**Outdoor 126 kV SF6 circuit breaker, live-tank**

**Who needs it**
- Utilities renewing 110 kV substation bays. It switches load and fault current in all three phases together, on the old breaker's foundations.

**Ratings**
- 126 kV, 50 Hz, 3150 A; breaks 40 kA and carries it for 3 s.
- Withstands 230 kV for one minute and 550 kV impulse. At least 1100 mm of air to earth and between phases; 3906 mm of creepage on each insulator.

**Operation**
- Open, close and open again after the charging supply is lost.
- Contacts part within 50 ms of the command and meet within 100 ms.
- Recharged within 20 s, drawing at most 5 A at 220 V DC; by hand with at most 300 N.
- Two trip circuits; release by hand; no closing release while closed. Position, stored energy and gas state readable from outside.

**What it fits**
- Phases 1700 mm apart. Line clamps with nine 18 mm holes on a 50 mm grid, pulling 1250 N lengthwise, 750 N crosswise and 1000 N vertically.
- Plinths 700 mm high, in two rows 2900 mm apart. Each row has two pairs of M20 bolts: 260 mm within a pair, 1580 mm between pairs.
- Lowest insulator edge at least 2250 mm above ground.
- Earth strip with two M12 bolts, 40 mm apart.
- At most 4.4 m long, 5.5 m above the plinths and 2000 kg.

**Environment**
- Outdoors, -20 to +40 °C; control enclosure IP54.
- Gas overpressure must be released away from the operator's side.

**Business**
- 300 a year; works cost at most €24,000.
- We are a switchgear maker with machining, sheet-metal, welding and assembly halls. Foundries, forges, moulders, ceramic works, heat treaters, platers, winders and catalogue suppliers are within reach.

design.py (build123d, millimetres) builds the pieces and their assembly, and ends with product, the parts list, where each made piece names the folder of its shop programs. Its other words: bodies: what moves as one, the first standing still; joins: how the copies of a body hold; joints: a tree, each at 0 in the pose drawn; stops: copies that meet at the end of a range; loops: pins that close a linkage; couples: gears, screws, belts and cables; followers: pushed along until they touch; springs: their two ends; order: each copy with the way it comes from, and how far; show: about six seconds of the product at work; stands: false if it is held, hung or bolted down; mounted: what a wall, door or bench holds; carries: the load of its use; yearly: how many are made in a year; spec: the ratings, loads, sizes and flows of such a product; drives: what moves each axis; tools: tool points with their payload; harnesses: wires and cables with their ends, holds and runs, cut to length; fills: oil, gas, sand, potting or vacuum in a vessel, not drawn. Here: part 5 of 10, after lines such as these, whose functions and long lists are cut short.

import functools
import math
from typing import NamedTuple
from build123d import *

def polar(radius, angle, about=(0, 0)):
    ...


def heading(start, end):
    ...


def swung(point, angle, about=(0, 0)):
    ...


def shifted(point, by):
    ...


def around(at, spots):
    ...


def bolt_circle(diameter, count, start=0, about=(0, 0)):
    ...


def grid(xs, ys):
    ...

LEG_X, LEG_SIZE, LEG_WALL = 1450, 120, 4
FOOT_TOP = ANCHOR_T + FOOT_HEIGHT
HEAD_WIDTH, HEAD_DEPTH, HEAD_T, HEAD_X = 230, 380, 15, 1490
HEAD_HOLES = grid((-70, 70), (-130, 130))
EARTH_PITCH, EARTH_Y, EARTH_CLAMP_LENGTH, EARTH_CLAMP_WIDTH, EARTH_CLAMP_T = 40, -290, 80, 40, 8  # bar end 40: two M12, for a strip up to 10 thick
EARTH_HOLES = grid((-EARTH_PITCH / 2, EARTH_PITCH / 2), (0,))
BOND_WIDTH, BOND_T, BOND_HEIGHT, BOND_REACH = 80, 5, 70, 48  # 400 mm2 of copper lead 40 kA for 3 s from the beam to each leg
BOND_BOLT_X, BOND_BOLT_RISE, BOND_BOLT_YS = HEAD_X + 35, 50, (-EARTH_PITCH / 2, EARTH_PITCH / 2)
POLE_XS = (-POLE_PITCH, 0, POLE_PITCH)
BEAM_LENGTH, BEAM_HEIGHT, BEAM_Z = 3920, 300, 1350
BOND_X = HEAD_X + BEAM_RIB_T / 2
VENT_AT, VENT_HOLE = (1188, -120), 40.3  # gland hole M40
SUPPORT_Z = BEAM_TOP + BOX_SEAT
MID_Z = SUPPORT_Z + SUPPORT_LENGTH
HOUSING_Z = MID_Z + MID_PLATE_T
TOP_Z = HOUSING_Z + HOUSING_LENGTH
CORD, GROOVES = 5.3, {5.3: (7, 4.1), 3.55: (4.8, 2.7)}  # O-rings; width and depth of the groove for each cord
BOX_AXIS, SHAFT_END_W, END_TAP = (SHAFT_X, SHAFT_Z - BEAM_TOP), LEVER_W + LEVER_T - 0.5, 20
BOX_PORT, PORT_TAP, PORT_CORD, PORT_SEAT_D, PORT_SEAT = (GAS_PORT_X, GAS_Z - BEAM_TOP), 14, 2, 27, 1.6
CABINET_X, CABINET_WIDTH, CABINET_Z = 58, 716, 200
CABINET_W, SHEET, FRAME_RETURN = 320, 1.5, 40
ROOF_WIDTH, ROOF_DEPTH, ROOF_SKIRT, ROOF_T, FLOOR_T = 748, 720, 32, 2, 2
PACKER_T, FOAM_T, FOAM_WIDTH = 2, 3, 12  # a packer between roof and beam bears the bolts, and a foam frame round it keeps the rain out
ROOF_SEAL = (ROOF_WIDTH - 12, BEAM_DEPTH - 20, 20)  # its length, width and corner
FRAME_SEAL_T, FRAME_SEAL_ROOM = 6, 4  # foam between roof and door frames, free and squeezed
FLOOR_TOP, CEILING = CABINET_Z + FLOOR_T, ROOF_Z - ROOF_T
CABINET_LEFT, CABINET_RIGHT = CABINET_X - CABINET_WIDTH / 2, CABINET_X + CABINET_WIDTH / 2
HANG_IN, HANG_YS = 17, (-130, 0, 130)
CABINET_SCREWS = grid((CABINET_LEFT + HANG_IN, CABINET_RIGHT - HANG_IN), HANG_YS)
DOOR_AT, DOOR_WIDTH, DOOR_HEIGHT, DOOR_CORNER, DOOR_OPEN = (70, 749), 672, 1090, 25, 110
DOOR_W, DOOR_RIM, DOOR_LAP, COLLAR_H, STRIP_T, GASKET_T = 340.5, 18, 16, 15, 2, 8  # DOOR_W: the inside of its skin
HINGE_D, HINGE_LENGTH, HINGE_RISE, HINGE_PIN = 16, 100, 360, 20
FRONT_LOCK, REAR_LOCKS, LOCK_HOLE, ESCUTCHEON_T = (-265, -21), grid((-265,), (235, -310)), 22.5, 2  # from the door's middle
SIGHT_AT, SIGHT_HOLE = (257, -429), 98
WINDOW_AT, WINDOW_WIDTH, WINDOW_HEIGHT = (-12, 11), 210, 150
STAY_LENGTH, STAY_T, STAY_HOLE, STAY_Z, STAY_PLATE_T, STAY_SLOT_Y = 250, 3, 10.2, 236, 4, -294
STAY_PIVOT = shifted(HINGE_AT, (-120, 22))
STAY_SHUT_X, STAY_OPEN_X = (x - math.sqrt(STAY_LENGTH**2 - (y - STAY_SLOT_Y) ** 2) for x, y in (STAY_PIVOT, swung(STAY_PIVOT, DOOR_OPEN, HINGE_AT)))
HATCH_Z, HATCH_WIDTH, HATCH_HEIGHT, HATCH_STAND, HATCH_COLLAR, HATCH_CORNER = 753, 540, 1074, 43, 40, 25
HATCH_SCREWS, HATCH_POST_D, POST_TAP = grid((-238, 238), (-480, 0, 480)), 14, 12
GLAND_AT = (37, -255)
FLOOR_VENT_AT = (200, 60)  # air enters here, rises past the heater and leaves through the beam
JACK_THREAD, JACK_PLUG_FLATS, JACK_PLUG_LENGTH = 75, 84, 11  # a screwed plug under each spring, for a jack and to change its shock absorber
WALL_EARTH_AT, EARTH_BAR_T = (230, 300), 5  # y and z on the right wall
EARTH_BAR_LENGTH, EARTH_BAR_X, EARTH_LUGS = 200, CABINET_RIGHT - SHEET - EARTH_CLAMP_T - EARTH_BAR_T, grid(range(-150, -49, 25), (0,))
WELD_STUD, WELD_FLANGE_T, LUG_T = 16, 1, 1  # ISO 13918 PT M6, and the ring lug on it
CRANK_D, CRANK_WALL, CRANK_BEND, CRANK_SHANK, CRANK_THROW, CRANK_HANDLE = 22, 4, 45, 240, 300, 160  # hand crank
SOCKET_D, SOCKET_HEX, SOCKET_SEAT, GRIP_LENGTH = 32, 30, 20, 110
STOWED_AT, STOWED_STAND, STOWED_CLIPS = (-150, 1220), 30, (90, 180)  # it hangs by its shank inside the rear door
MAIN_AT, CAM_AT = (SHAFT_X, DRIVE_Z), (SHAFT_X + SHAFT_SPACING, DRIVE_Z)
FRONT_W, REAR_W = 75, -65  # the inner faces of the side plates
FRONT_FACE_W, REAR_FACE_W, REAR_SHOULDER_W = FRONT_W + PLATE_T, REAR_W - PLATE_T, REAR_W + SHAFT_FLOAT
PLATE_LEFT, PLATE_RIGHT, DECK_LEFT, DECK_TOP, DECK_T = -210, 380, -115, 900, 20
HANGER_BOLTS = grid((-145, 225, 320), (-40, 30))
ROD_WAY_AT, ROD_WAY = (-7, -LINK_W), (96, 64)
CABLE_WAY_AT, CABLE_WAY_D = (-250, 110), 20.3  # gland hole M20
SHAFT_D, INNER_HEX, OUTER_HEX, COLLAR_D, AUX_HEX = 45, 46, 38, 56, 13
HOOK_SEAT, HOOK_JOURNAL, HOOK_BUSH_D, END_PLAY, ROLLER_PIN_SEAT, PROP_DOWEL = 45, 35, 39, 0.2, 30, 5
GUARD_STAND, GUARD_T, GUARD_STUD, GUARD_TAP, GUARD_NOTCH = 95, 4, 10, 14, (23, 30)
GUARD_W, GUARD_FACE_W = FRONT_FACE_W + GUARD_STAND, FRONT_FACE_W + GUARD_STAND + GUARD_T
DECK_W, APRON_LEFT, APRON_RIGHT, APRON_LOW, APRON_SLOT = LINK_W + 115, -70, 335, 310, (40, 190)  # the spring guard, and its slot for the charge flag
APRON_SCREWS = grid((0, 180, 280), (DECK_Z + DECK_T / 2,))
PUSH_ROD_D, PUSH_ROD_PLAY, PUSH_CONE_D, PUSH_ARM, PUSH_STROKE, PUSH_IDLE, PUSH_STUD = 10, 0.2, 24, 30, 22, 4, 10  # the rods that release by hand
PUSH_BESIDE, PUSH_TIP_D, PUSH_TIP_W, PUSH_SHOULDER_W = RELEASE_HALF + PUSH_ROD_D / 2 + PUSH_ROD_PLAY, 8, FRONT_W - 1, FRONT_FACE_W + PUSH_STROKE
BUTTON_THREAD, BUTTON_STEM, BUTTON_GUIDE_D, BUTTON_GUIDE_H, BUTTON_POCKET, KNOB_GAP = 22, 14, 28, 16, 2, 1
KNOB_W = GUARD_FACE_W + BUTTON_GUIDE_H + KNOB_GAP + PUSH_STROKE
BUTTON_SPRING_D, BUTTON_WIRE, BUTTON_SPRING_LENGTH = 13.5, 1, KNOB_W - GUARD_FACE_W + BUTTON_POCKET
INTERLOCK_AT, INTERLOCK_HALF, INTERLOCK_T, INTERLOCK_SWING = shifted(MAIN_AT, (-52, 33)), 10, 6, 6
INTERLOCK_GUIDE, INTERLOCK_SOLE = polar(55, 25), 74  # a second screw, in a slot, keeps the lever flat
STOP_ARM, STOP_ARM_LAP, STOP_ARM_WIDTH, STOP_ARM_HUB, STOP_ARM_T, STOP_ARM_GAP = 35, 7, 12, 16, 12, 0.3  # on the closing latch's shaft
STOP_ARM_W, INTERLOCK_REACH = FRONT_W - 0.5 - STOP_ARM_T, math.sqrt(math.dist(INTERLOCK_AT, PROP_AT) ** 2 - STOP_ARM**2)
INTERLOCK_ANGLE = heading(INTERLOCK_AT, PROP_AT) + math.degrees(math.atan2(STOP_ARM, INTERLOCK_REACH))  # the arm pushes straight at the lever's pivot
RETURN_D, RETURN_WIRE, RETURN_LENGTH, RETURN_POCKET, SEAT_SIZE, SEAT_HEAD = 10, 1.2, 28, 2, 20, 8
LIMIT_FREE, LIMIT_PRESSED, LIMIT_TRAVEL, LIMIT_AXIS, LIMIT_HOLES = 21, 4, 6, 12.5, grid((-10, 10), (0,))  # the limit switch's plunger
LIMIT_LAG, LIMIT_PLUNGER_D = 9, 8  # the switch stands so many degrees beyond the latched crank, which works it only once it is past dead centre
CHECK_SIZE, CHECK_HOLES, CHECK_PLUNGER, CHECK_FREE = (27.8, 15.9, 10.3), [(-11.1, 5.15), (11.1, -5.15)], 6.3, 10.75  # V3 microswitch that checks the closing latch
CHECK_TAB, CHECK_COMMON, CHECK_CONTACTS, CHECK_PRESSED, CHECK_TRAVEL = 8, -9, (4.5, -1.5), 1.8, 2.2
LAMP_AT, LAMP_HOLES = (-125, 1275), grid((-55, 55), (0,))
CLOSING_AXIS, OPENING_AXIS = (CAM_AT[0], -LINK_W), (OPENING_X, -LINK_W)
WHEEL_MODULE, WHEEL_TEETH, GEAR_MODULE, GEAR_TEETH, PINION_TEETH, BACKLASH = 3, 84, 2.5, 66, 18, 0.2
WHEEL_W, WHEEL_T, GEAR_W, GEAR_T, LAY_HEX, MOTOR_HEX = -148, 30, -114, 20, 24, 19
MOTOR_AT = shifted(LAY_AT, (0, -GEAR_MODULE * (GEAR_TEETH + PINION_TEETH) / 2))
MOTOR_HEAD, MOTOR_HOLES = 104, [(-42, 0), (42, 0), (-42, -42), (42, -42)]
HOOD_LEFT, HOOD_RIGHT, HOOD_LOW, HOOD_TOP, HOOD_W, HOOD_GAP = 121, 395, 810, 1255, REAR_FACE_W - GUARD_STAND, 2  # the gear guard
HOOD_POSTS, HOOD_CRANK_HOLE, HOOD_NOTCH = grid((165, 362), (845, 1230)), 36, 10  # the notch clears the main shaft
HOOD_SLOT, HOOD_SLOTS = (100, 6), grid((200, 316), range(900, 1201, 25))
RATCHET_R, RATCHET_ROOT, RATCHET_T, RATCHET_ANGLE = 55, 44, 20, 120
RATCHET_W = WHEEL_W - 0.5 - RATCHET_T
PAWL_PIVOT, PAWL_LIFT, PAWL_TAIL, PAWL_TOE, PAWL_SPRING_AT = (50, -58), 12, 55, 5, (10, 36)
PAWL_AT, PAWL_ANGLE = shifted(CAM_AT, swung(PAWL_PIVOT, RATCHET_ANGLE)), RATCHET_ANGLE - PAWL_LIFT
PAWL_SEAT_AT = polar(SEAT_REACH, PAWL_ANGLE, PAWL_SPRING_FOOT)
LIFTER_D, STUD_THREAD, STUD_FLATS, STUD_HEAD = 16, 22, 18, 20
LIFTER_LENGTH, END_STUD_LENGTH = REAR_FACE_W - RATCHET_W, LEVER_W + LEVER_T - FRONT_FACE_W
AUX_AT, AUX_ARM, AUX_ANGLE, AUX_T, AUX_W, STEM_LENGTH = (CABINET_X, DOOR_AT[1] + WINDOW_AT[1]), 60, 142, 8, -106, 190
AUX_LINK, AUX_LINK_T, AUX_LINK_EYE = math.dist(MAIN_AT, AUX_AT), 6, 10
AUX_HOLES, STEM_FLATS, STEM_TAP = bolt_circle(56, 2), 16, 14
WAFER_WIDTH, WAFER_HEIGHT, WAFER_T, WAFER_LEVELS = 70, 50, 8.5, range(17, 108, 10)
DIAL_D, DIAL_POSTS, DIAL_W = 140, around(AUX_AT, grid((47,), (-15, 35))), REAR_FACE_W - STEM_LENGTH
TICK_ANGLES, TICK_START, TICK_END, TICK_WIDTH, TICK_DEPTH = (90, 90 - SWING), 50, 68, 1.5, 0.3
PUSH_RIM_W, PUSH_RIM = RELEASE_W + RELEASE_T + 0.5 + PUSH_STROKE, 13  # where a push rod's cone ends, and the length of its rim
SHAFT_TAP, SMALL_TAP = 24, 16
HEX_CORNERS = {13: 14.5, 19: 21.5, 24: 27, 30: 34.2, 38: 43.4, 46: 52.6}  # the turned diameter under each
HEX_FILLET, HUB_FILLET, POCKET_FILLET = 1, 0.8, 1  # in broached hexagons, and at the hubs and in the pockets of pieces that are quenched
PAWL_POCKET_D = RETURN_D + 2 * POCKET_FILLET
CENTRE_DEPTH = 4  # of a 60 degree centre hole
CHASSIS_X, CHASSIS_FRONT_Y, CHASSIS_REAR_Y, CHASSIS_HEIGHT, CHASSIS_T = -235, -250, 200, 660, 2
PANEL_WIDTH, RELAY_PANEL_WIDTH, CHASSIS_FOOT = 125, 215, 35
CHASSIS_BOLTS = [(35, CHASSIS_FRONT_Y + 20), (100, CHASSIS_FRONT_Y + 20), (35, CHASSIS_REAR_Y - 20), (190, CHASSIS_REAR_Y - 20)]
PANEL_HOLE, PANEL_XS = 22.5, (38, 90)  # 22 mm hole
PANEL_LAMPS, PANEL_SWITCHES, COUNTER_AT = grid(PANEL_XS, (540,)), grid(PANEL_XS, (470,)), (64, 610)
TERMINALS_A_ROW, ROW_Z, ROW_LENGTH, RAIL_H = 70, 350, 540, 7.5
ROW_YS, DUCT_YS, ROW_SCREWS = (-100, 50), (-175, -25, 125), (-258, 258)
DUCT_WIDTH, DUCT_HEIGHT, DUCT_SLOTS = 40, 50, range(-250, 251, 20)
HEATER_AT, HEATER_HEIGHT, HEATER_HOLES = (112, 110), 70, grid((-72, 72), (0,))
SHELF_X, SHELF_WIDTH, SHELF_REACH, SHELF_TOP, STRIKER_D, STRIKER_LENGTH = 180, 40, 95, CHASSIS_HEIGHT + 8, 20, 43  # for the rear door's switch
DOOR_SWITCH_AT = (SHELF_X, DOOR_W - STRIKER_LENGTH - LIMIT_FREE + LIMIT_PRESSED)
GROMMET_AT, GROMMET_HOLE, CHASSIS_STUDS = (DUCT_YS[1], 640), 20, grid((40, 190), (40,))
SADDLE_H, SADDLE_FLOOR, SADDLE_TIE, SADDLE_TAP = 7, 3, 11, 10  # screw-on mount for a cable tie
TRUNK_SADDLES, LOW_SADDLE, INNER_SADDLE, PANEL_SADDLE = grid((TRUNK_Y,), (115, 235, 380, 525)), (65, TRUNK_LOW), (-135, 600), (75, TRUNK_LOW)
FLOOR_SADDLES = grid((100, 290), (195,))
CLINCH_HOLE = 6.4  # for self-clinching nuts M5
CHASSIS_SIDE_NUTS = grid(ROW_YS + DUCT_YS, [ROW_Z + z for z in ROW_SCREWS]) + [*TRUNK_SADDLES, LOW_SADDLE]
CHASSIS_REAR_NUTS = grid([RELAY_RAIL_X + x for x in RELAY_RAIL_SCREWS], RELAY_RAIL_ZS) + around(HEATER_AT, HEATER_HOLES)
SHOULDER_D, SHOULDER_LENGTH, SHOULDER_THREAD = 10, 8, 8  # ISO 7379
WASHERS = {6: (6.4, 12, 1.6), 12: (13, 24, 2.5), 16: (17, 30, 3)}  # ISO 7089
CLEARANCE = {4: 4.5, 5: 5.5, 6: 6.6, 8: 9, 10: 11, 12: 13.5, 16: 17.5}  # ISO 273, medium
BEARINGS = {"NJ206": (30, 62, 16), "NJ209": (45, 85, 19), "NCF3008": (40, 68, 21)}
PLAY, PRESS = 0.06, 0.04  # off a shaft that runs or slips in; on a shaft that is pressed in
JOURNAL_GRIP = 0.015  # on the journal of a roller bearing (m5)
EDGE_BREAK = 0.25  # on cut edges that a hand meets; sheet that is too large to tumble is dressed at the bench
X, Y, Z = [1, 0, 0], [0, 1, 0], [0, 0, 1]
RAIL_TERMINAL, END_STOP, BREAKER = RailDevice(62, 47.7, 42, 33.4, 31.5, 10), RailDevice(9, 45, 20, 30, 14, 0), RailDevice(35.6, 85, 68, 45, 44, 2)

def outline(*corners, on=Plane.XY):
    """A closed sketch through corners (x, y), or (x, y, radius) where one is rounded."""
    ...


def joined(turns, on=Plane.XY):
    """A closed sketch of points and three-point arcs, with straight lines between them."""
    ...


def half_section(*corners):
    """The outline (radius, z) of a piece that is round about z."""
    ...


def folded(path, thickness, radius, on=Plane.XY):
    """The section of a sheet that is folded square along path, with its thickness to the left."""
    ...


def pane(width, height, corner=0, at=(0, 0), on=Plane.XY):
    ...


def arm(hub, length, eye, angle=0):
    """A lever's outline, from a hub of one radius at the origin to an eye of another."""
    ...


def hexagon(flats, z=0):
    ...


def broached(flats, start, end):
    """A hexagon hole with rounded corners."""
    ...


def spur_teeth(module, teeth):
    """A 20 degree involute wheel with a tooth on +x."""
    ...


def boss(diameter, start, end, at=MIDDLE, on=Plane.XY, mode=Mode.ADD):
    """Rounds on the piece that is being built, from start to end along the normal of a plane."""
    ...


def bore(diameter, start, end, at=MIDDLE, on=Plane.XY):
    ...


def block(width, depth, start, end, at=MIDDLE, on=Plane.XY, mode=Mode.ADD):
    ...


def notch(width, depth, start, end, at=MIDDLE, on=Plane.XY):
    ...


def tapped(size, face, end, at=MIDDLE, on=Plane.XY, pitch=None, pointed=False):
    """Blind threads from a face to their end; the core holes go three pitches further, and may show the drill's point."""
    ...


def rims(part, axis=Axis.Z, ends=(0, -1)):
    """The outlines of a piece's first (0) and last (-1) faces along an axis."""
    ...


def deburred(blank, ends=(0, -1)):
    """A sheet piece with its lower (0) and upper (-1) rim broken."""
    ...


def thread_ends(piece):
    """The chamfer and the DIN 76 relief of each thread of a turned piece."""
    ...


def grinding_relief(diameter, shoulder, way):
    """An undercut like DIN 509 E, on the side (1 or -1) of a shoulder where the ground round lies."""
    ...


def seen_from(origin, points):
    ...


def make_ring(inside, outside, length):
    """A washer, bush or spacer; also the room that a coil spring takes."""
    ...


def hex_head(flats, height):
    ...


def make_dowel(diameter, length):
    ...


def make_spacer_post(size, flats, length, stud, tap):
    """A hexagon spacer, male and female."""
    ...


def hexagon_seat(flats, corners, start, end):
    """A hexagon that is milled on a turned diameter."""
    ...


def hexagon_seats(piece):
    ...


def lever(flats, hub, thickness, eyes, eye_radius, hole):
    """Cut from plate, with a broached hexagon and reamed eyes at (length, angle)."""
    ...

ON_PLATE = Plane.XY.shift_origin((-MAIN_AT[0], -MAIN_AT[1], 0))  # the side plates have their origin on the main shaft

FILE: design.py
def make_spring_guard():
    """A routed clear pane that hangs from the deck's edge, before the windows of both spring tubes."""
    (width, height), top = APRON_SLOT, DECK_TOP + 4
    slot = [(CAM_AT[0] + side * width / 2, APRON_LOW + rise, 8) for side, rise in ((-1, 0), (-1, height), (1, height), (1, 0))]
    with BuildPart() as guard:
        extrude(outline((APRON_LEFT, APRON_LOW, 12), *slot, (APRON_RIGHT, APRON_LOW, 12), (APRON_RIGHT, top, 12), (APRON_LEFT, top, 12), on=ON_PLATE), GUARD_T)
        bore(CLEARANCE[6], 0, GUARD_T, APRON_SCREWS, ON_PLATE)
    return guard.part


def make_gear_guard():
    """A slotted hood over the charging gear, folded on three sides; the cabinet's wall closes the fourth. The hand crank goes in through its round hole."""
    (left, low), (right, top) = seen_from(MAIN_AT, [(HOOD_LEFT, HOOD_LOW), (HOOD_RIGHT, HOOD_TOP)])
    depth, bend = GUARD_STAND + SHEET - HOOD_GAP, 2 * SHEET + 0.5
    with BuildPart() as hood:
        extrude(folded([(low, depth), (low, 0), (top, 0), (top, depth)], SHEET, SHEET, Plane.YZ.offset(left + bend)), right - left - bend, X)
        extrude(folded([(left, depth), (left, 0), (right, 0)], SHEET, SHEET, Plane.XZ.offset(-low - bend)), top - low - 2 * bend, Y)
        with BuildSketch(ON_PLATE):
            with Locations(*HOOD_SLOTS):
                SlotOverall(*HOOD_SLOT)
        extrude(amount=SHEET, mode=Mode.SUBTRACT)
        bore(CLEARANCE[6], 0, SHEET, HOOD_POSTS, ON_PLATE)
        bore(HOOD_CRANK_HOLE, 0, SHEET, [MOTOR_AT], ON_PLATE)
        notch(SHAFT_D, SHAFT_D, depth - HOOD_NOTCH, depth)
    return hood.part


def make_guard_post():
    return make_spacer_post(6, 10, GUARD_STAND, GUARD_STUD, GUARD_TAP)


def make_push_rod():
    """Its cone wedges a release lever aside; its tip slides in the front plate up to a step, and at rest its shoulder bears on the button guide."""
    r, tip, cone, stop = PUSH_ROD_D / 2, PUSH_TIP_D / 2, PUSH_CONE_D / 2, GUARD_FACE_W - BUTTON_STEM
    with BuildPart() as rod:
        head = [(r, PUSH_RIM_W - PUSH_STROKE + PUSH_IDLE), (cone, PUSH_RIM_W), (cone, PUSH_RIM_W + PUSH_RIM), (cone - 3, stop), (r, stop)]
        centre = [(0, PUSH_TIP_W + CENTRE_DEPTH), (CENTRE_DEPTH * math.tan(math.pi / 6), PUSH_TIP_W)]
        revolve(half_section(*centre, (tip, PUSH_TIP_W, 1), (tip, PUSH_SHOULDER_W), (r, PUSH_SHOULDER_W), *head, (r, KNOB_W), (0, KNOB_W)), Axis.Z)
        tapped(6, KNOB_W, KNOB_W - SMALL_TAP, pointed=True)
    return rod.part


def make_button_guide():
    """Turned; a nut holds it in the front guard, whose face is z = 0."""
    with BuildPart() as guide:
        boss(BUTTON_GUIDE_D, 0, BUTTON_GUIDE_H)
        chamfer(guide.edges().group_by(Axis.Z)[-1], 1.5)
        boss(BUTTON_THREAD, -BUTTON_STEM, 0)
        thread_ends("Button guide")
        Hole((PUSH_ROD_D + PUSH_ROD_PLAY) / 2)
        bore(BUTTON_SPRING_D + 1, -BUTTON_POCKET, BUTTON_GUIDE_H)
    return guide.part


def make_button_spring():
    return make_ring(BUTTON_SPRING_D - 2 * BUTTON_WIRE, BUTTON_SPRING_D, BUTTON_SPRING_LENGTH)


def make_mushroom_knob():
    with BuildPart() as knob:
        revolve(half_section((0, 0), (10, 0), (10, 9, 3), (18, 14, 2), (18, 20, 4), (0, 23)), Axis.Z)
        boss(6, -PUSH_STUD, 0)
    return knob.part


def make_interlock_lever():
    """While the breaker is closed it lies on the main shaft's flat, and its prop bars the closing latch's stop arm; the collar lifts it as the breaker opens."""
    half, end, flank = INTERLOCK_HALF, INTERLOCK_REACH - STOP_ARM_GAP, -STOP_ARM_LAP / 2
    tail = polar(half / math.sin(math.radians(INTERLOCK_ANGLE / 2)), 180 + INTERLOCK_ANGLE / 2)
    prop = [(*swung((along, beside), INTERLOCK_ANGLE), radius) for along, beside, radius in ((end - 29, flank, 15), (end, flank, 0.5), (end, half, 2))]
    with BuildPart() as body:
        extrude(outline((*tail, half), (INTERLOCK_SOLE, -half, 5), (INTERLOCK_SOLE, half, 5), *prop), INTERLOCK_T)
        bore(SHOULDER_D, 0, INTERLOCK_T)
        with BuildSketch():
            with BuildLine(mode=Mode.PRIVATE):
                way = CenterArc((0, 0), math.hypot(*INTERLOCK_GUIDE), heading((0, 0), INTERLOCK_GUIDE) - INTERLOCK_SWING - 1, INTERLOCK_SWING + 2)
            SlotArc(way, SHOULDER_D + 0.6)
        extrude(amount=INTERLOCK_T, mode=Mode.SUBTRACT)
    return body.part


# ======== Spring drive: charging gear

WHEEL_HUB, WHEEL_BORE, PINION_HUB_D, PINION_HUB = REAR_FACE_W - 0.5 - WHEEL_W, SHAFT_D + 5, 36, 14
PAWL_PIN_SEAT, PAWL_PIN_D, PAWL_HUB = 26, 28, 21
WHEEL_HOLE_D, WHEEL_HOLES, GEAR_HOLE_D, GEAR_HOLES = 50, [polar(80, a) for a in range(160, 390, 55)], 32, bolt_circle(96, 6, 30)


def make_charging_wheel():
    """Turned, drilled, hobbed and case-hardened."""
    with BuildPart() as wheel:
        extrude(spur_teeth(WHEEL_MODULE, WHEEL_TEETH), WHEEL_T)
        boss(80, 0, WHEEL_HUB)
        fillet(wheel.edges(Select.NEW), HUB_FILLET)
        bore(WHEEL_BORE, 0, WHEEL_HUB)
        bore(WHEEL_HOLE_D, 0, WHEEL_T, WHEEL_HOLES)
        bore(PAWL_PIN_SEAT, 0, WHEEL_T, seen_from(CAM_AT, [PAWL_AT]))
        bore(8, 0, WHEEL_T, seen_from(CAM_AT, [PAWL_SEAT_AT]))
    return wheel.part


def ratchet_gap():
    return outline((RATCHET_ROOT, 0, 3.5), (RATCHET_ROOT, -RATCHET_R), (RATCHET_R + 5, -RATCHET_R), (RATCHET_R + 5, 0))


def make_ratchet_disc():
    """It has one tooth, on +x."""
    with BuildPart() as disc:
        boss(2 * RATCHET_R, 0, RATCHET_T)
        extrude(ratchet_gap(), RATCHET_T, mode=Mode.SUBTRACT)
        broached(OUTER_HEX, 0, RATCHET_T)
    return disc.part


def make_pawl():
    """Milled and hardened; its nose points to +y, and its tail meets the lifter pin when the spring is charged."""
    inner, nose, back = RATCHET_ROOT - PAWL_PIVOT[0], -PAWL_PIVOT[1] - 0.3, PAWL_SPRING_AT[0] + RETURN_POCKET
    with BuildPart() as pawl:
        extrude(arm(PAWL_HUB, PAWL_TAIL, PAWL_TOE, heading((0, 0), PAWL_PIVOT)), RATCHET_T)
        extrude(outline((inner, 0), (inner, nose, 4), (back, nose, 1), (back, 0)), RATCHET_T)
        fillet(pawl.edges(Select.NEW).filter_by(Axis.Z), 7)
        bore(PAWL_PIN_D, 0, RATCHET_T)
        bore(PAWL_POCKET_D, back - RETURN_POCKET, back, [(PAWL_SPRING_AT[1], RATCHET_T / 2)], Plane.YZ)
        fillet(pawl.edges(Select.LAST).sort_by(Axis.X)[0], POCKET_FILLET)
    return pawl.part


def make_pawl_pin():
    """Pressed into the wheel, whose face is at z = 0."""
    neck = WHEEL_W - RATCHET_W + END_PLAY
    with BuildPart() as pin:
        boss(PAWL_PIN_SEAT + PRESS, -WHEEL_T, 0)
        chamfer(pin.edges().group_by(Axis.Z)[0], 1)
        grinding_relief(PAWL_PIN_SEAT + PRESS, 0, -1)
        boss(PAWL_PIN_D - PLAY, 0, neck)
        boss(PAWL_PIN_D + 6, neck, neck + 4)
        grinding_relief(PAWL_PIN_D - PLAY, neck, -1)
    return pin.part


def stud(piece, length):
    """Turned from hexagon bar, and screwed into a side plate."""
    with BuildPart() as pin:
        boss(12, -STUD_THREAD, 0)
        extrude(hexagon(STUD_FLATS), STUD_HEAD)
        boss(LIFTER_D, 0, length)
        chamfer(pin.edges().group_by(Axis.Z)[-1], 1)
        thread_ends(piece)
    return pin.part


def make_pawl_lifter():
    return stud("Pawl lifter", LIFTER_LENGTH)


def make_overtravel_stop():
    return stud("Overtravel stop", END_STUD_LENGTH)


LAY_D, _, LAY_BEARING_WIDTH = BEARINGS["NJ206"]
LAY_JOURNAL, LAY_BODY_D = LAY_D + JOURNAL_GRIP, LAY_D + 5


def make_layshaft():
    with BuildPart() as shaft:
        boss(LAY_JOURNAL, GEAR_W + GEAR_T, FRONT_W + LAY_BEARING_WIDTH)
        chamfer(shaft.edges().filter_by(GeomType.CIRCLE), 0.8)
        boss(LAY_BODY_D, REAR_SHOULDER_W, FRONT_W)
        grinding_relief(LAY_JOURNAL, REAR_SHOULDER_W, -1)
        grinding_relief(LAY_JOURNAL, FRONT_W, 1)
        hexagon_seats("Layshaft")
        tapped(10, WHEEL_W, WHEEL_W + END_TAP, pointed=True)
    return shaft.part


def make_lay_pinion():
    with BuildPart() as pinion:
        extrude(spur_teeth(WHEEL_MODULE, PINION_TEETH), WHEEL_T)
        boss(44, 0, GEAR_W - WHEEL_W)
        fillet(pinion.edges(Select.NEW), HUB_FILLET)
        broached(LAY_HEX, 0, GEAR_W - WHEEL_W)
    return pinion.part


def make_lay_gear():
    with BuildPart() as gear:
        extrude(spur_teeth(GEAR_MODULE, GEAR_TEETH), GEAR_T)
        broached(LAY_HEX, 0, GEAR_T)
        bore(GEAR_HOLE_D, 0, GEAR_T, GEAR_HOLES)
    return gear.part


def make_motor_pinion():
    with BuildPart() as pinion:
        extrude(spur_teeth(GEAR_MODULE, PINION_TEETH), GEAR_T)
        boss(PINION_HUB_D, -PINION_HUB, 1)
        fillet(pinion.edges(Select.NEW), HUB_FILLET)
        broached(MOTOR_HEX, -PINION_HUB, GEAR_T)
        bore(6, 0, PINION_HUB_D / 2, [(0, -PINION_HUB / 2)], Plane.XZ)
    return pinion.part


def make_motor_case():
    """A right-angle gear motor; its flange is z = 0, and the motor hangs toward -y."""
    axis = [(0, 50)]
    with BuildPart() as case:
        extrude(pane(MOTOR_HEAD, MOTOR_HEAD, 8), 96)
        boss(40 - PLAY, -5, 0)
        boss(80, MOTOR_HEAD / 2, 70, axis, Plane.XZ)
        boss(96, 70, 250, axis, Plane.XZ)
        boss(84, 250, 280, axis, Plane.XZ)
        block(30, 60, 25, 75, [(-58, -200)])
        bore(25.2, -5, 40)
        bore(8, 0, 18, MOTOR_HOLES)
    return case.part


def make_motor_shaft():
    """Its hexagon runs on past the pinion, for the hand crank."""
    shoulder = GEAR_W + GEAR_T - REAR_W
    with BuildPart() as shaft:
        boss(25, shoulder, 39.8)
        add(hexagon_seat(MOTOR_HEX - PLAY, HEX_CORNERS[MOTOR_HEX], shoulder - 60, shoulder))
    return shaft.part


def make_hand_crank():
    """Bent tube; 17 turns, with 250 N on the grip at the most, charge the closing spring."""
    with BuildPart() as crank:
        with BuildLine():
            FilletPolyline((0, 0), (CRANK_SHANK, 0), (CRANK_SHANK, CRANK_THROW), (CRANK_SHANK + CRANK_HANDLE, CRANK_THROW), radius=CRANK_BEND)
        with BuildSketch(Plane.YZ):
            Circle(CRANK_D / 2)
            Circle(CRANK_D / 2 - CRANK_WALL, mode=Mode.SUBTRACT)
        sweep()
    return crank.part


def make_crank_socket():
    """Turned and broached; the tube goes in down to z = 0 and is welded."""
    with BuildPart() as socket:
        boss(SOCKET_D, -SOCKET_HEX, SOCKET_SEAT)
        chamfer(socket.edges().filter_by(GeomType.CIRCLE), 1)
        bore(CRANK_D + 0.2, 0, SOCKET_SEAT)
        extrude(hexagon(MOTOR_HEX), -SOCKET_HEX, mode=Mode.SUBTRACT)
    return socket.part


def make_crank_clip():
    """A snap clip for tube that lies along x; it screws onto a weld stud."""
    axis = [(0, STOWED_STAND)]
    with BuildPart() as clip:
        block(20, 16, 0, STOWED_STAND)
        boss(CRANK_D + 4, -10, 10, axis, Plane.YZ)
        bore(CRANK_D, -10, 10, axis, Plane.YZ)
        notch(20, CRANK_D - 2, STOWED_STAND, STOWED_STAND + CRANK_D)
        bore(6, 0, STOWED_STAND)
        bore(8, 0, 3)
    return clip.part


# ======== Spring drive: switches and indicator


def flat_link(centres, width, thickness, hole):
    with BuildPart() as link:
        extrude(arm(width / 2, centres, width / 2), thickness)
        bore(hole, 0, thickness, grid((0, centres), (0,)))
    return link.part


def make_auxiliary_lever():
    return lever(AUX_HEX, 14, AUX_T, [(AUX_ARM, AUX_ANGLE)], 10, 8)


def make_auxiliary_link():
    return flat_link(AUX_LINK, 20, AUX_LINK_T, AUX_LINK_EYE)


def make_auxiliary_switch():
    """Ten wafers, each with a make and a break contact."""
    with BuildPart() as switch:
        extrude(pane(72, 50, 6), 14)
        boss(44, 0, 120)
        for z in WAFER_LEVELS:
            extrude(pane(WAFER_WIDTH, WAFER_HEIGHT, 8, on=Plane.XY.offset(z)), WAFER_T)
        bore(16.2, 0, 40)
        bore(6, 0, 13, AUX_HOLES)
    return switch.part


def make_auxiliary_shaft():
    end = AUX_W - REAR_W
    with BuildPart() as shaft:
        boss(16, end + AUX_T, 39.8)
        add(hexagon_seat(AUX_HEX - PLAY, HEX_CORNERS[AUX_HEX], end + 0.5, end + AUX_T))
        boss(8, end - 12, end + 1)
    return shaft.part


def make_pointer_stem():
    """One carries the pointer, and two more the dial."""
    with BuildPart() as stem:
        extrude(hexagon(STEM_FLATS), STEM_LENGTH)
        tapped(8, 0, STEM_TAP)
        tapped(6, STEM_LENGTH, STEM_LENGTH - STEM_TAP)
    return stem.part


def make_position_pointer():
    """Stands upright behind the rear window while the breaker is closed."""
    with BuildPart() as pointer:
        extrude(outline((-12, -45, 3), (12, -45, 3), (12, 25), (24, 25, 1), (0, 62, 1), (-24, 25, 1), (-12, 25)), SHEET)
        bore(6.6, 0, SHEET)
    return pointer.part


def make_position_dial():
    """Its engraved ticks stand for closed and open."""
    with BuildPart() as dial:
        add(make_ring(STEM_FLATS + 6, DIAL_D, SHEET))
        bore(CLEARANCE[6], 0, SHEET, [(-x, z) for x, z in seen_from(AUX_AT, DIAL_POSTS)])
        for angle in TICK_ANGLES:
            notch(TICK_END - TICK_START, TICK_WIDTH, SHEET - TICK_DEPTH, SHEET, [((TICK_START + TICK_END) / 2, 0)], Plane.XY.rotated((0, 0, angle)))
    return dial.part


def make_latch_switch():
    length, height, thickness = CHECK_SIZE
    tabs = thickness / 2 - 2.4, thickness / 2 + 2.4
    with BuildPart() as switch:
        extrude(pane(length, height, 1), thickness)
        bore(3.1, 0, thickness, CHECK_HOLES)
        bore(3.4, -height / 2, -2, [(CHECK_PLUNGER, thickness / 2)], Plane.XZ)
        block(0.5, CHECK_TAB, *tabs, [(CHECK_COMMON, -(height + CHECK_TAB) / 2)])
        block(CHECK_TAB, 0.5, *tabs, grid(((length + CHECK_TAB) / 2,), CHECK_CONTACTS))
    return switch.part


def make_latch_switch_plunger():
    with BuildPart() as plunger:
        boss(3.2, -CHECK_FREE, 6 - CHECK_FREE, [(CHECK_PLUNGER, CHECK_SIZE[2] / 2)], Plane.XZ)
        fillet(plunger.edges().group_by(Axis.Y)[-1], 1)
    return plunger.part


def make_limit_switch():
    with BuildPart() as switch:
        extrude(pane(31, 67, 2, (0, -21.5)), 30)
        bore(4.3, 0, 30, LIMIT_HOLES)
        bore(20, 46, 55, [(0, 15)], Plane.XZ)  # cable entry M20
        bore(LIMIT_PLUNGER_D + 0.2, -12, 3, [(0, LIMIT_AXIS)], Plane.XZ)
        notch(28, 43, 29.5, 30, [(0, -30.5)])  # lid
    return switch.part


def make_limit_plunger():
    with BuildPart() as plunger:
        boss(LIMIT_PLUNGER_D, -LIMIT_FREE, -4, [(0, LIMIT_AXIS)], Plane.XZ)
    return plunger.part


# ======== Cabinet: laser-cut, folded and welded stainless sheet, painted

WALL_HEIGHT = CEILING - FLOOR_TOP
OPENING = (DOOR_WIDTH - 2 * DOOR_LAP, DOOR_HEIGHT - 2 * DOOR_LAP, 12)  # width, height, corner
ON_CABINET = Plane.XY.shift_origin((-CABINET_X, 0, 0))  # roof and floor have their origin in the cabinet's middle


def roof_blank():
    x, y, bend = ROOF_WIDTH / 2, ROOF_DEPTH / 2, 2 * ROOF_T + 0.5
    with BuildPart() as roof:
        extrude(folded([(x, -ROOF_SKIRT), (x, 0), (-x, 0), (-x, -ROOF_SKIRT)], ROOF_T, ROOF_T, Plane.XZ), y - bend, both=True)
        extrude(folded([(y, -ROOF_SKIRT), (y, 0), (-y, 0), (-y, -ROOF_SKIRT)], ROOF_T, ROOF_T, Plane.YZ), x - bend, both=True)
        extrude(pane(*ROD_WAY, 8, ROD_WAY_AT, ON_CABINET), -ROOF_T, mode=Mode.SUBTRACT)
        bore(18, -ROOF_T, 0, HANGER_BOLTS, ON_CABINET)
        bore(9, -ROOF_T, 0, CABINET_SCREWS, ON_CABINET)
        bore(CABLE_WAY_D, -ROOF_T, 0, [CABLE_WAY_AT], ON_CABINET)
    return roof.part


def make_roof():
    with BuildPart() as roof:
        add(roof_blank())
        skirts = roof.edges().filter_by(lambda edge: edge.center().Z < -ROOF_SKIRT / 2 and edge.length > 2 * ROOF_T)
        chamfer(skirts, EDGE_BREAK)
    return roof.part


def make_roof_packer():
    length, width, corner = ROOF_SEAL
    with BuildPart() as packer:
        extrude(pane(length - 2 * FOAM_WIDTH - 2, width - 2 * FOAM_WIDTH - 2, corner - FOAM_WIDTH), PACKER_T)
        extrude(pane(ROD_WAY[0], ROD_WAY[1] + 20, 8, shifted(ROD_WAY_AT, (0, -10)), ON_CABINET), PACKER_T, mode=Mode.SUBTRACT)
        bore(18, 0, PACKER_T, HANGER_BOLTS, ON_CABINET)
        bore(9, 0, PACKER_T, CABINET_SCREWS, ON_CABINET)
        bore(36, 0, PACKER_T, [CABLE_WAY_AT], ON_CABINET)
    return packer.part


def make_frame_seal():
    """Stuck under the roof; the top edge of a door frame presses into it."""
    out = (FOAM_WIDTH - SHEET) / 2
    half = CABINET_WIDTH / 2 + out
    with BuildPart() as seal:
        extrude(folded([(-half, FRAME_RETURN), (-half, -out), (half, -out), (half, FRAME_RETURN)], FOAM_WIDTH, 1), -FRAME_SEAL_T)
    return seal.part


def make_floor_plug():
    with BuildPart() as plug:
        add(hex_head(JACK_PLUG_FLATS, 5))
        boss(JACK_THREAD, -JACK_PLUG_LENGTH, 0)
        bore(JACK_THREAD - 8, -JACK_PLUG_LENGTH, 0)
    return plug.part


def cabinet_floor_blank():
    with BuildPart() as floor:
        extrude(pane(CABINET_WIDTH, 2 * CABINET_W, 2 * SHEET), FLOOR_T)
        bore(63.3, 0, FLOOR_T, [GLAND_AT], ON_CABINET)  # gland hole M63
        bore(VENT_HOLE, 0, FLOOR_T, [FLOOR_VENT_AT], ON_CABINET)
        bore(JACK_THREAD + 0.3, 0, FLOOR_T, [CLOSING_AXIS, OPENING_AXIS], ON_CABINET)  # gland hole M75
        bore(9, 0, FLOOR_T, [(CHASSIS_X + x, y) for x, y in CHASSIS_BOLTS], ON_CABINET)
        bore(CLEARANCE[5], 0, FLOOR_T, FLOOR_SADDLES, ON_CABINET)
    return floor.part


def make_cabinet_floor():
    return deburred(cabinet_floor_blank(), ends=(0,))


def make_door_frame():
    half = CABINET_WIDTH / 2
    with BuildPart() as frame:
        extrude(folded([(-half, FRAME_RETURN), (-half, 0), (half, 0), (half, FRAME_RETURN)], SHEET, SHEET), WALL_HEIGHT - FRAME_SEAL_ROOM)
        extrude(pane(*OPENING, (DOOR_AT[0] - CABINET_X, DOOR_AT[1] - FLOOR_TOP), Plane.XZ), -SHEET, mode=Mode.SUBTRACT)
    return frame.part


def side_wall():
    """Its outside is x = 0; the top is folded in, and screwed up to the beam through the roof."""
    with BuildPart() as wall:
        extrude(folded([(0, 0), (0, WALL_HEIGHT), (-30, WALL_HEIGHT)], SHEET, SHEET, Plane.XZ), CABINET_W - FRAME_RETURN, both=True)
        bore(9, WALL_HEIGHT - SHEET, WALL_HEIGHT, grid((-HANG_IN,), HANG_YS))
    return wall.part


def make_right_wall():
    with BuildPart() as wall:
        add(side_wall())
        bore(CLEARANCE[12], -SHEET, 0, [(WALL_EARTH_AT[0] + y, WALL_EARTH_AT[1] - FLOOR_TOP) for y, _ in EARTH_HOLES], Plane.YZ)
    return wall.part


def make_left_wall():
    with BuildPart() as wall:
        add(side_wall())
        extrude(pane(HATCH_WIDTH - 100, HATCH_HEIGHT - 100, 12, (0, HATCH_Z - FLOOR_TOP), Plane.YZ), -SHEET, mode=Mode.SUBTRACT)
    return wall.part


def hoop(width, height, corner, wall, depth):
    """A closed band with round corners: bent strip, or a gasket."""
    with BuildPart() as band:
        extrude(pane(width, height, corner), depth)
        extrude(pane(width - 2 * wall, height - 2 * wall, corner - wall), depth, mode=Mode.SUBTRACT)
    return band.part


def round_opening(margin):
    width, height, corner = OPENING
    return width + 2 * margin, height + 2 * margin, corner + margin


def make_door_collar():
    """Stands round the opening, sheds water and presses into the gasket."""
    return hoop(*round_opening(STRIP_T), STRIP_T, COLLAR_H)


def make_door_rim():
    return hoop(DOOR_WIDTH, DOOR_HEIGHT, DOOR_CORNER, STRIP_T, DOOR_RIM)


def make_door_gasket():
    return hoop(*round_opening(7), 12, GASKET_T)


def make_front_door():
    with BuildPart() as door:
        extrude(pane(DOOR_WIDTH, DOOR_HEIGHT, DOOR_CORNER), SHEET)
        bore(LOCK_HOLE, 0, SHEET, [FRONT_LOCK])
        bore(SIGHT_HOLE, 0, SHEET, [SIGHT_AT])
        chamfer(rims(door, ends=(-1,)), EDGE_BREAK)
    return door.part


def make_rear_door():
    with BuildPart() as door:
        extrude(pane(DOOR_WIDTH, DOOR_HEIGHT, DOOR_CORNER), SHEET)
        bore(LOCK_HOLE, 0, SHEET, REAR_LOCKS)
        extrude(pane(WINDOW_WIDTH, WINDOW_HEIGHT, 15, WINDOW_AT), SHEET, mode=Mode.SUBTRACT)
        chamfer(rims(door, ends=(-1,)), EDGE_BREAK)
    return door.part


def make_escutcheon():
    with BuildPart() as plate:
        extrude(pane(112, 124, 12, (3, -11)), ESCUTCHEON_T)
        bore(LOCK_HOLE, 0, ESCUTCHEON_T)
    return plate.part


def make_sight_rim():
    """A rubber glazing ring: the door sits in its outer groove, the glass in its inner."""
    r = SIGHT_HOLE / 2
    with BuildPart() as rim:
        revolve(half_section((r - 8, -4), (r + 7, -4, 2), (r + 7, 0), (r, 0), (r, SHEET), (r + 7, SHEET), (r + 7, 6, 3), (r - 8, 6, 2), (r - 8, 3), (r - 3, 3), (r - 3, -1), (r - 8, -1)), Axis.Z)
    return rim.part


def make_window_rim():
    with BuildPart() as rim:
        for margin, start, end, mode in ((7, -4, 0, Mode.ADD), (0, 0, SHEET, Mode.ADD), (7, SHEET, 6, Mode.ADD), (-8, -4, 6, Mode.SUBTRACT), (-3, -1, 3, Mode.SUBTRACT)):
            extrude(pane(WINDOW_WIDTH + 2 * margin, WINDOW_HEIGHT + 2 * margin, 15 + margin, on=Plane.XY.offset(start)), end - start, mode=mode)
    return rim.part


def make_window_glass():
    with BuildPart() as glass:
        extrude(pane(WINDOW_WIDTH - 6, WINDOW_HEIGHT - 6, 12), 4)
    return glass.part


def make_hinge_pin_half():
    r = HINGE_D / 2
    with BuildPart() as half:
        revolve(half_section((0, -HINGE_LENGTH / 2), (r, -HINGE_LENGTH / 2, 6), (r, 0), (4.5, 0), (4.5, HINGE_PIN - 1), (3.5, HINGE_PIN), (0, HINGE_PIN)), Axis.Z)
    return half.part


def make_hinge_cap_half():
    r = HINGE_D / 2
    with BuildPart() as half:
        revolve(half_section((0, HINGE_LENGTH / 2), (r, HINGE_LENGTH / 2, 6), (r, 0), (4.6, 0), (4.6, HINGE_PIN + 1), (0, HINGE_PIN + 1)), Axis.Z)
    return half.part


LOCK_W = DOOR_W + SHEET + ESCUTCHEON_T  # the face that a lock's rose bears on
TONGUE_DEPTH = LOCK_W - (CABINET_W - SHEET)


def make_lock_rose():
    with BuildPart() as rose:
        revolve(half_section((6.1, -TONGUE_DEPTH + 0.2), (11, -TONGUE_DEPTH + 0.2), (11, 0), (31, 0), (29, 12, 5), (6.1, 14)), Axis.Z)
    return rose.part


def make_door_handle():
    with BuildPart() as handle:
        with Locations((0, 0, 32)):
            add(extrude(arm(13, 122, 7, -90), 12, mode=Mode.PRIVATE))
        fillet(handle.edges().group_by(Axis.Z)[-1], 4)
        boss(24, 14.1, 32)
        boss(12, -TONGUE_DEPTH, 15)
        block(8, 8, -TONGUE_DEPTH - 4, -TONGUE_DEPTH)
        notch(2, 9, 38, 44)  # keyway
    return handle.part


def make_lock_tongue():
    with BuildPart() as tongue:
        extrude(joined([[polar(12, a) for a in (-85, 0, 85)], [polar(70, a) for a in (165, 180, 195)]]), -4)
        notch(8, 8, -4, 0)
        for side in (-1, 1):  # ramps draw the door onto its gasket
            extrude(outline((4 * side, 0), (19 * side, 0), (19 * side, -3.6), on=Plane.YZ.offset(-40)), -30, mode=Mode.SUBTRACT)
    return tongue.part


def make_stay():
    return flat_link(STAY_LENGTH, 20, STAY_T, STAY_HOLE)


def make_stay_lug():
    root = -DOOR_W - STAY_PIVOT[1]
    with BuildPart() as lug:
        extrude(outline((-12, root), (12, root), (12, 11, 8), (-12, 11, 8)), STAY_PLATE_T)
        bore(STAY_HOLE, 0, STAY_PLATE_T)
    return lug.part

def make_stay_guide():
    """A folded angle behind the sill; the slot's end at the origin stops the open door."""
    run, root = round(STAY_OPEN_X - STAY_SHUT_X) + 5, SHEET - CABINET_W - STAY_SLOT_Y
    with BuildPart() as guide:
        extrude(folded([(13, STAY_PLATE_T), (root, STAY_PLATE_T), (root, -28)], STAY_PLATE_T, STAY_PLATE_T, Plane.YZ.offset(15)), -run - 30)
        with BuildSketch():
            with Locations((-run / 2, 0)):
                SlotOverall(run + 10, STAY_HOLE)
        extrude(amount=STAY_PLATE_T, mode=Mode.SUBTRACT)
    return guide.part


def make_hatch_collar():
    return hoop(HATCH_WIDTH - 10, HATCH_HEIGHT - 10, HATCH_CORNER - 5, STRIP_T, HATCH_COLLAR)


def make_hatch_seal():
    """A deep edge profile, pushed over the collar and glued."""
    with BuildPart() as seal:
        add(hoop(HATCH_WIDTH, HATCH_HEIGHT, HATCH_CORNER, 10 + STRIP_T, HATCH_STAND + 1.2))
        add(make_hatch_collar(), mode=Mode.SUBTRACT)
    return seal.part


def make_hatch_post():
    with BuildPart() as post:
        boss(HATCH_POST_D, 0, HATCH_STAND)
        tapped(6, HATCH_STAND, HATCH_STAND - POST_TAP)
    return post.part


def side_hatch_blank():
    with BuildPart() as hatch:
        extrude(pane(HATCH_WIDTH, HATCH_HEIGHT, HATCH_CORNER), SHEET)
        bore(6.6, 0, SHEET, HATCH_SCREWS)
    return hatch.part


def make_side_hatch():
    return deburred(side_hatch_blank())


def make_cable_gland(thread, flats, height, cable):
    with BuildPart() as gland:
        boss(thread, -11, 0)
        add(hex_head(flats, 0.25 * height))
        revolve(half_section((0, 0), (0.48 * flats, 0), (0.48 * flats, height, 0.15 * flats), (0, height)), Axis.Z)
        with Locations((0, 0, 0.3 * height)):
            add(hex_head(flats, 0.35 * height))
        Hole(cable / 2)
    return gland.part


def make_earth_bar():
    """Sawn, drilled and tinned; the small holes take the lugs of earth wires and cable screens."""
    with BuildPart() as bar:
        block(EARTH_BAR_LENGTH, EARTH_CLAMP_WIDTH, 0, EARTH_BAR_T, [((EARTH_CLAMP_LENGTH - EARTH_BAR_LENGTH) / 2, 0)])
        bore(CLEARANCE[12], 0, EARTH_BAR_T, EARTH_HOLES)
        bore(6, 0, EARTH_BAR_T, EARTH_LUGS)
    return bar.part


def make_clinch_nut():
    with BuildPart() as nut:
        boss(8.7, 0, 2)
        boss(CLINCH_HOLE, -0.9, 0)
        bore(5, -0.9, 2)
    return nut.part


def make_weld_stud():
    with BuildPart() as pin:
        boss(7.5, 0, WELD_FLANGE_T)
        boss(6, 0, WELD_STUD)
        chamfer(pin.edges().group_by(Axis.Z)[-1], 0.6)
    return pin.part


def make_door_striker():
    """Welded inside the rear door; it presses the switch that lets the motor run."""
    return make_dowel(STRIKER_D, STRIKER_LENGTH)


# ======== Controls


def make_control_chassis():
    """A folded channel on two feet: switches in front, terminals toward the hatch, relays behind."""
    front, rear, t = CHASSIS_FRONT_Y, CHASSIS_REAR_Y, CHASSIS_T
    with BuildPart() as chassis:
        extrude(folded([(RELAY_PANEL_WIDTH, rear), (0, rear), (0, front), (PANEL_WIDTH, front)], t, t, Plane.XY.offset(8)), CHASSIS_HEIGHT - 8)
        extrude(folded([(front, 10), (front, 0), (front + CHASSIS_FOOT, 0)], t, t, Plane.YZ.offset(12)), PANEL_WIDTH - 12)
        extrude(folded([(rear - CHASSIS_FOOT, 0), (rear, 0), (rear, 10)], t, t, Plane.YZ.offset(12)), RELAY_PANEL_WIDTH - 12)
        extrude(folded([(rear, CHASSIS_HEIGHT), (rear, SHELF_TOP - t), (rear + SHELF_REACH, SHELF_TOP - t)], t, t, Plane.YZ.offset(SHELF_X)), SHELF_WIDTH / 2, both=True)
        bore(CLEARANCE[4], SHELF_TOP - t, SHELF_TOP, around(DOOR_SWITCH_AT, LIMIT_HOLES))
        bore(9, 0, t, CHASSIS_BOLTS)
        bore(PANEL_HOLE, -front - t, -front, PANEL_LAMPS + PANEL_SWITCHES, Plane.XZ)
        notch(45, 22.2, -front - t, -front, [COUNTER_AT], Plane.XZ)
        bore(CLINCH_HOLE, -front - t, -front, [PANEL_SADDLE], Plane.XZ)
        bore(GROMMET_HOLE, 0, t, [GROMMET_AT], Plane.YZ)
        bore(CLINCH_HOLE, 0, t, [*CHASSIS_SIDE_NUTS, INNER_SADDLE], Plane.YZ)
        bore(CLINCH_HOLE, -rear, t - rear, CHASSIS_REAR_NUTS, Plane.XZ)
    return chassis.part


def make_rail(length, screws):
    """DIN rail 35 x 7.5 along x."""
    half = [(12.5, 1), (12.5, 7.5), (17.5, 7.5), (17.5, 6.5), (13.5, 6.5), (13.5, 0)]
    with BuildPart() as rail:
        extrude(outline(*half, *[(-y, z) for y, z in half[::-1]], on=Plane.YZ), length / 2, both=True)
        bore(5.3, 0, 1, grid(screws, (0,)))
    return rail.part


def make_rail_device(sizes):
    """It stands with its DIN foot on a rail along x, whose back is z = 0."""
    with BuildPart() as device:
        block(sizes.width, sizes.height, 2, RAIL_H + sizes.shoulder)
        block(sizes.width, sizes.nose, 2, RAIL_H + sizes.depth)
        notch(sizes.width, 32, 2, RAIL_H)
        notch(sizes.width, 35.2, RAIL_H - 1.2, RAIL_H)
        for x, y, z in sizes.mouths(1) + sizes.mouths(-1):
            notch(min(sizes.width / sizes.ways - 2, 8), 16, z - 4, z + 4, [(x, y)])
            bore(min(sizes.width / sizes.ways - 2, 6), z + 8, RAIL_H + sizes.shoulder, [(x, y - math.copysign(4, y))])  # the way to the clamp's screw
    return device.part


def make_end_stop():
    """Its screw bears on the rail's floor and draws its lips up under the flanges."""
    with BuildPart() as stop:
        add(make_rail_device(END_STOP))
        Hole(2)
    return stop.part


def make_duct():
    with BuildPart() as duct:
        block(ROW_LENGTH, DUCT_WIDTH, 0, DUCT_HEIGHT)
        notch(ROW_LENGTH, DUCT_WIDTH - 2 * SHEET, SHEET, DUCT_HEIGHT)
        notch(8, DUCT_WIDTH, 12, DUCT_HEIGHT, grid(DUCT_SLOTS, (0,)))
        bore(5.5, 0, SHEET, grid(ROW_SCREWS, (0,)))
    return duct.part


def make_duct_lid():
    with BuildPart() as lid:
        block(ROW_LENGTH, DUCT_WIDTH + 2 * SHEET, DUCT_HEIGHT - 6, DUCT_HEIGHT + SHEET)
        notch(ROW_LENGTH, DUCT_WIDTH, DUCT_HEIGHT - 6, DUCT_HEIGHT)
    return lid.part


def make_tie_saddle():
    """The bundle lies along x; the tie passes under its bridge."""
    with BuildPart() as saddle:
        extrude(pane(25, 14, 2, (SADDLE_TIE / 2, 0)), SADDLE_H)
        bore(5.3, 0, SADDLE_H)
        bore(10.5, SADDLE_FLOOR, SADDLE_H)
        notch(6, 14, 2, 4.5, [(SADDLE_TIE, 0)])
    return saddle.part


def make_grommet():
    """The sheet lies between z = 0 and its thickness; the tapered lip goes through it."""
    r, t = GROMMET_HOLE / 2, CHASSIS_T
    with BuildPart() as grommet:
        revolve(half_section((r - 2.5, -2.5, 1), (r + 3, -2.5, 1.5), (r + 3, 0), (r, 0), (r, t), (r + 1, t), (r - 1, t + 3), (r - 2.5, t + 3, 1)), Axis.Z)
    return grommet.part


def make_panel_body():
    """The bezel and barrel of a 22 mm device; the panel's face is z = 0."""
    with BuildPart() as body:
        boss(22, -50, 0)
        boss(30, 0, 10)
        chamfer(body.edges().group_by(Axis.Z)[-1], 2)
    return body.part


def make_selector_body():
    with BuildPart() as body:
        add(make_panel_body())
        bore(10.2, -10, 10)
    return body.part


def make_selector_knob():
    with BuildPart() as knob:
        boss(10, -9.9, 10.1)
        boss(24, 10.1, 14)
        extrude(pane(8, 32, 3, on=Plane.XY.offset(14)), 14)
    return knob.part


def make_counter():
    with BuildPart() as counter:
        block(44.8, 22, -55, 0)
        extrude(pane(52, 30, 2), 5)
        notch(34, 9, 4, 5)
        block(46, 8, -CHASSIS_T - 4, -CHASSIS_T)  # its catches
    return counter.part


def make_heater():
    with BuildPart() as heater:
        block(160, HEATER_HEIGHT, 0, 3)
        block(3, HEATER_HEIGHT, 3, 45, grid(range(-54, 55, 12), (0,)))
        block(111, 24, 3, 25)
        bore(5.5, 0, 3, HEATER_HOLES)
    return heater.part


def make_cabinet_lamp():
    with BuildPart() as lamp:
        extrude(pane(92, 40, 12), 36)
        fillet(lamp.edges().group_by(Axis.Z)[-1], 10)
        extrude(pane(126, 44, 6), 3)
        bore(5.5, 0, 3, LAMP_HOLES)
    return lamp.part


# ======== Places

FLIP, HALF_TURN = Rot(180, 0, 0), Rot(0, 0, 180)
TO_RIGHT, TO_LEFT = Rot(0, 90, 0), Rot(0, -90, 0)
TO_REAR_DOOR = Pos(CABINET_X, 0, 0) * HALF_TURN * Pos(-CABINET_X, 0, 0)


def facing(at, w, angle=0):
    """At (x, z) and w, with the piece's z toward the viewer."""
    return Pos(at[0], -w, at[1]) * Rot(90, 0, 0) * Rot(0, 0, angle)


def backward(at, w, angle=0):
    return facing(at, w, angle) * Rot(0, 180, 0)


def sideways(x, at, way, angle=0):
    """At x and (y, z), with the piece's z toward +x or -x."""
    return Pos(x, *at) * Rot(0, 0, 90 * way) * Rot(90, 0, 0) * Rot(0, 0, angle)


def level(z):
    return Pos(0, 0, z)


def inside(height):
    return level(HOUSING_Z + height)


def above(spots, z):
    return [Pos(x, y, z) for x, y in spots]


def below(spots, z):
    return [Pos(x, y, z) * FLIP for x, y in spots]


def before(spots, w):
    return [facing(spot, w) for spot in spots]


def behind(spots, w):
    return [backward(spot, w) for spot in spots]


def each(piece, *places):
    return [place * piece for place in places]


def on_poles(piece, *places):
    return [Pos(x, 0, 0) * place * piece for x in POLE_XS for place in places]


def on_legs(piece, *places):
    """Places on the right side; the left side's copies come first."""
    return [side * place * piece for side in (HALF_TURN, Location()) for place in places]


def on_feet(piece, *places):
    return [Pos(x, 0, 0) * place * piece for x in (-LEG_X, LEG_X) for place in places]


def on_doors(piece, *places):
    return [side * place * piece for side in (Location(), TO_REAR_DOOR) for place in places]


LEG_BOLTS = around((HEAD_X, 0), HEAD_HOLES)
FOOT_EARTH = around((0, EARTH_Y), EARTH_HOLES)
WALL_EARTH_FACES = [sideways(x, at, way) for x, way in ((EARTH_BAR_X, -1), (CABINET_RIGHT + 2 * EARTH_CLAMP_T, 1)) for at in around(WALL_EARTH_AT, EARTH_HOLES)]
BOND_FEET = above(grid((BOND_BOLT_X,), BOND_BOLT_YS), BEAM_Z + BOND_T)
BOND_UPRIGHTS = [sideways(BOND_X + BOND_T, (y, BEAM_Z + BOND_BOLT_RISE), 1) for y in BOND_BOLT_YS]
ON_WASHER = level(WASHERS[12][2])
EARTH_POINTS = [*above(grid((-LEG_X, LEG_X), (EARTH_Y,)), FOOT_TOP), sideways(CABINET_RIGHT, WALL_EARTH_AT, 1)]
PROUD = GROOVES[CORD][1] - CORD / 2  # an O-ring's middle, inside the grooved face
RING_LEVELS = (SUPPORT_Z - PROUD, MID_Z + PROUD), (HOUSING_Z - PROUD, TOP_Z + PROUD)
PORT_RING = level(PORT_CORD / 2 - PORT_SEAT)
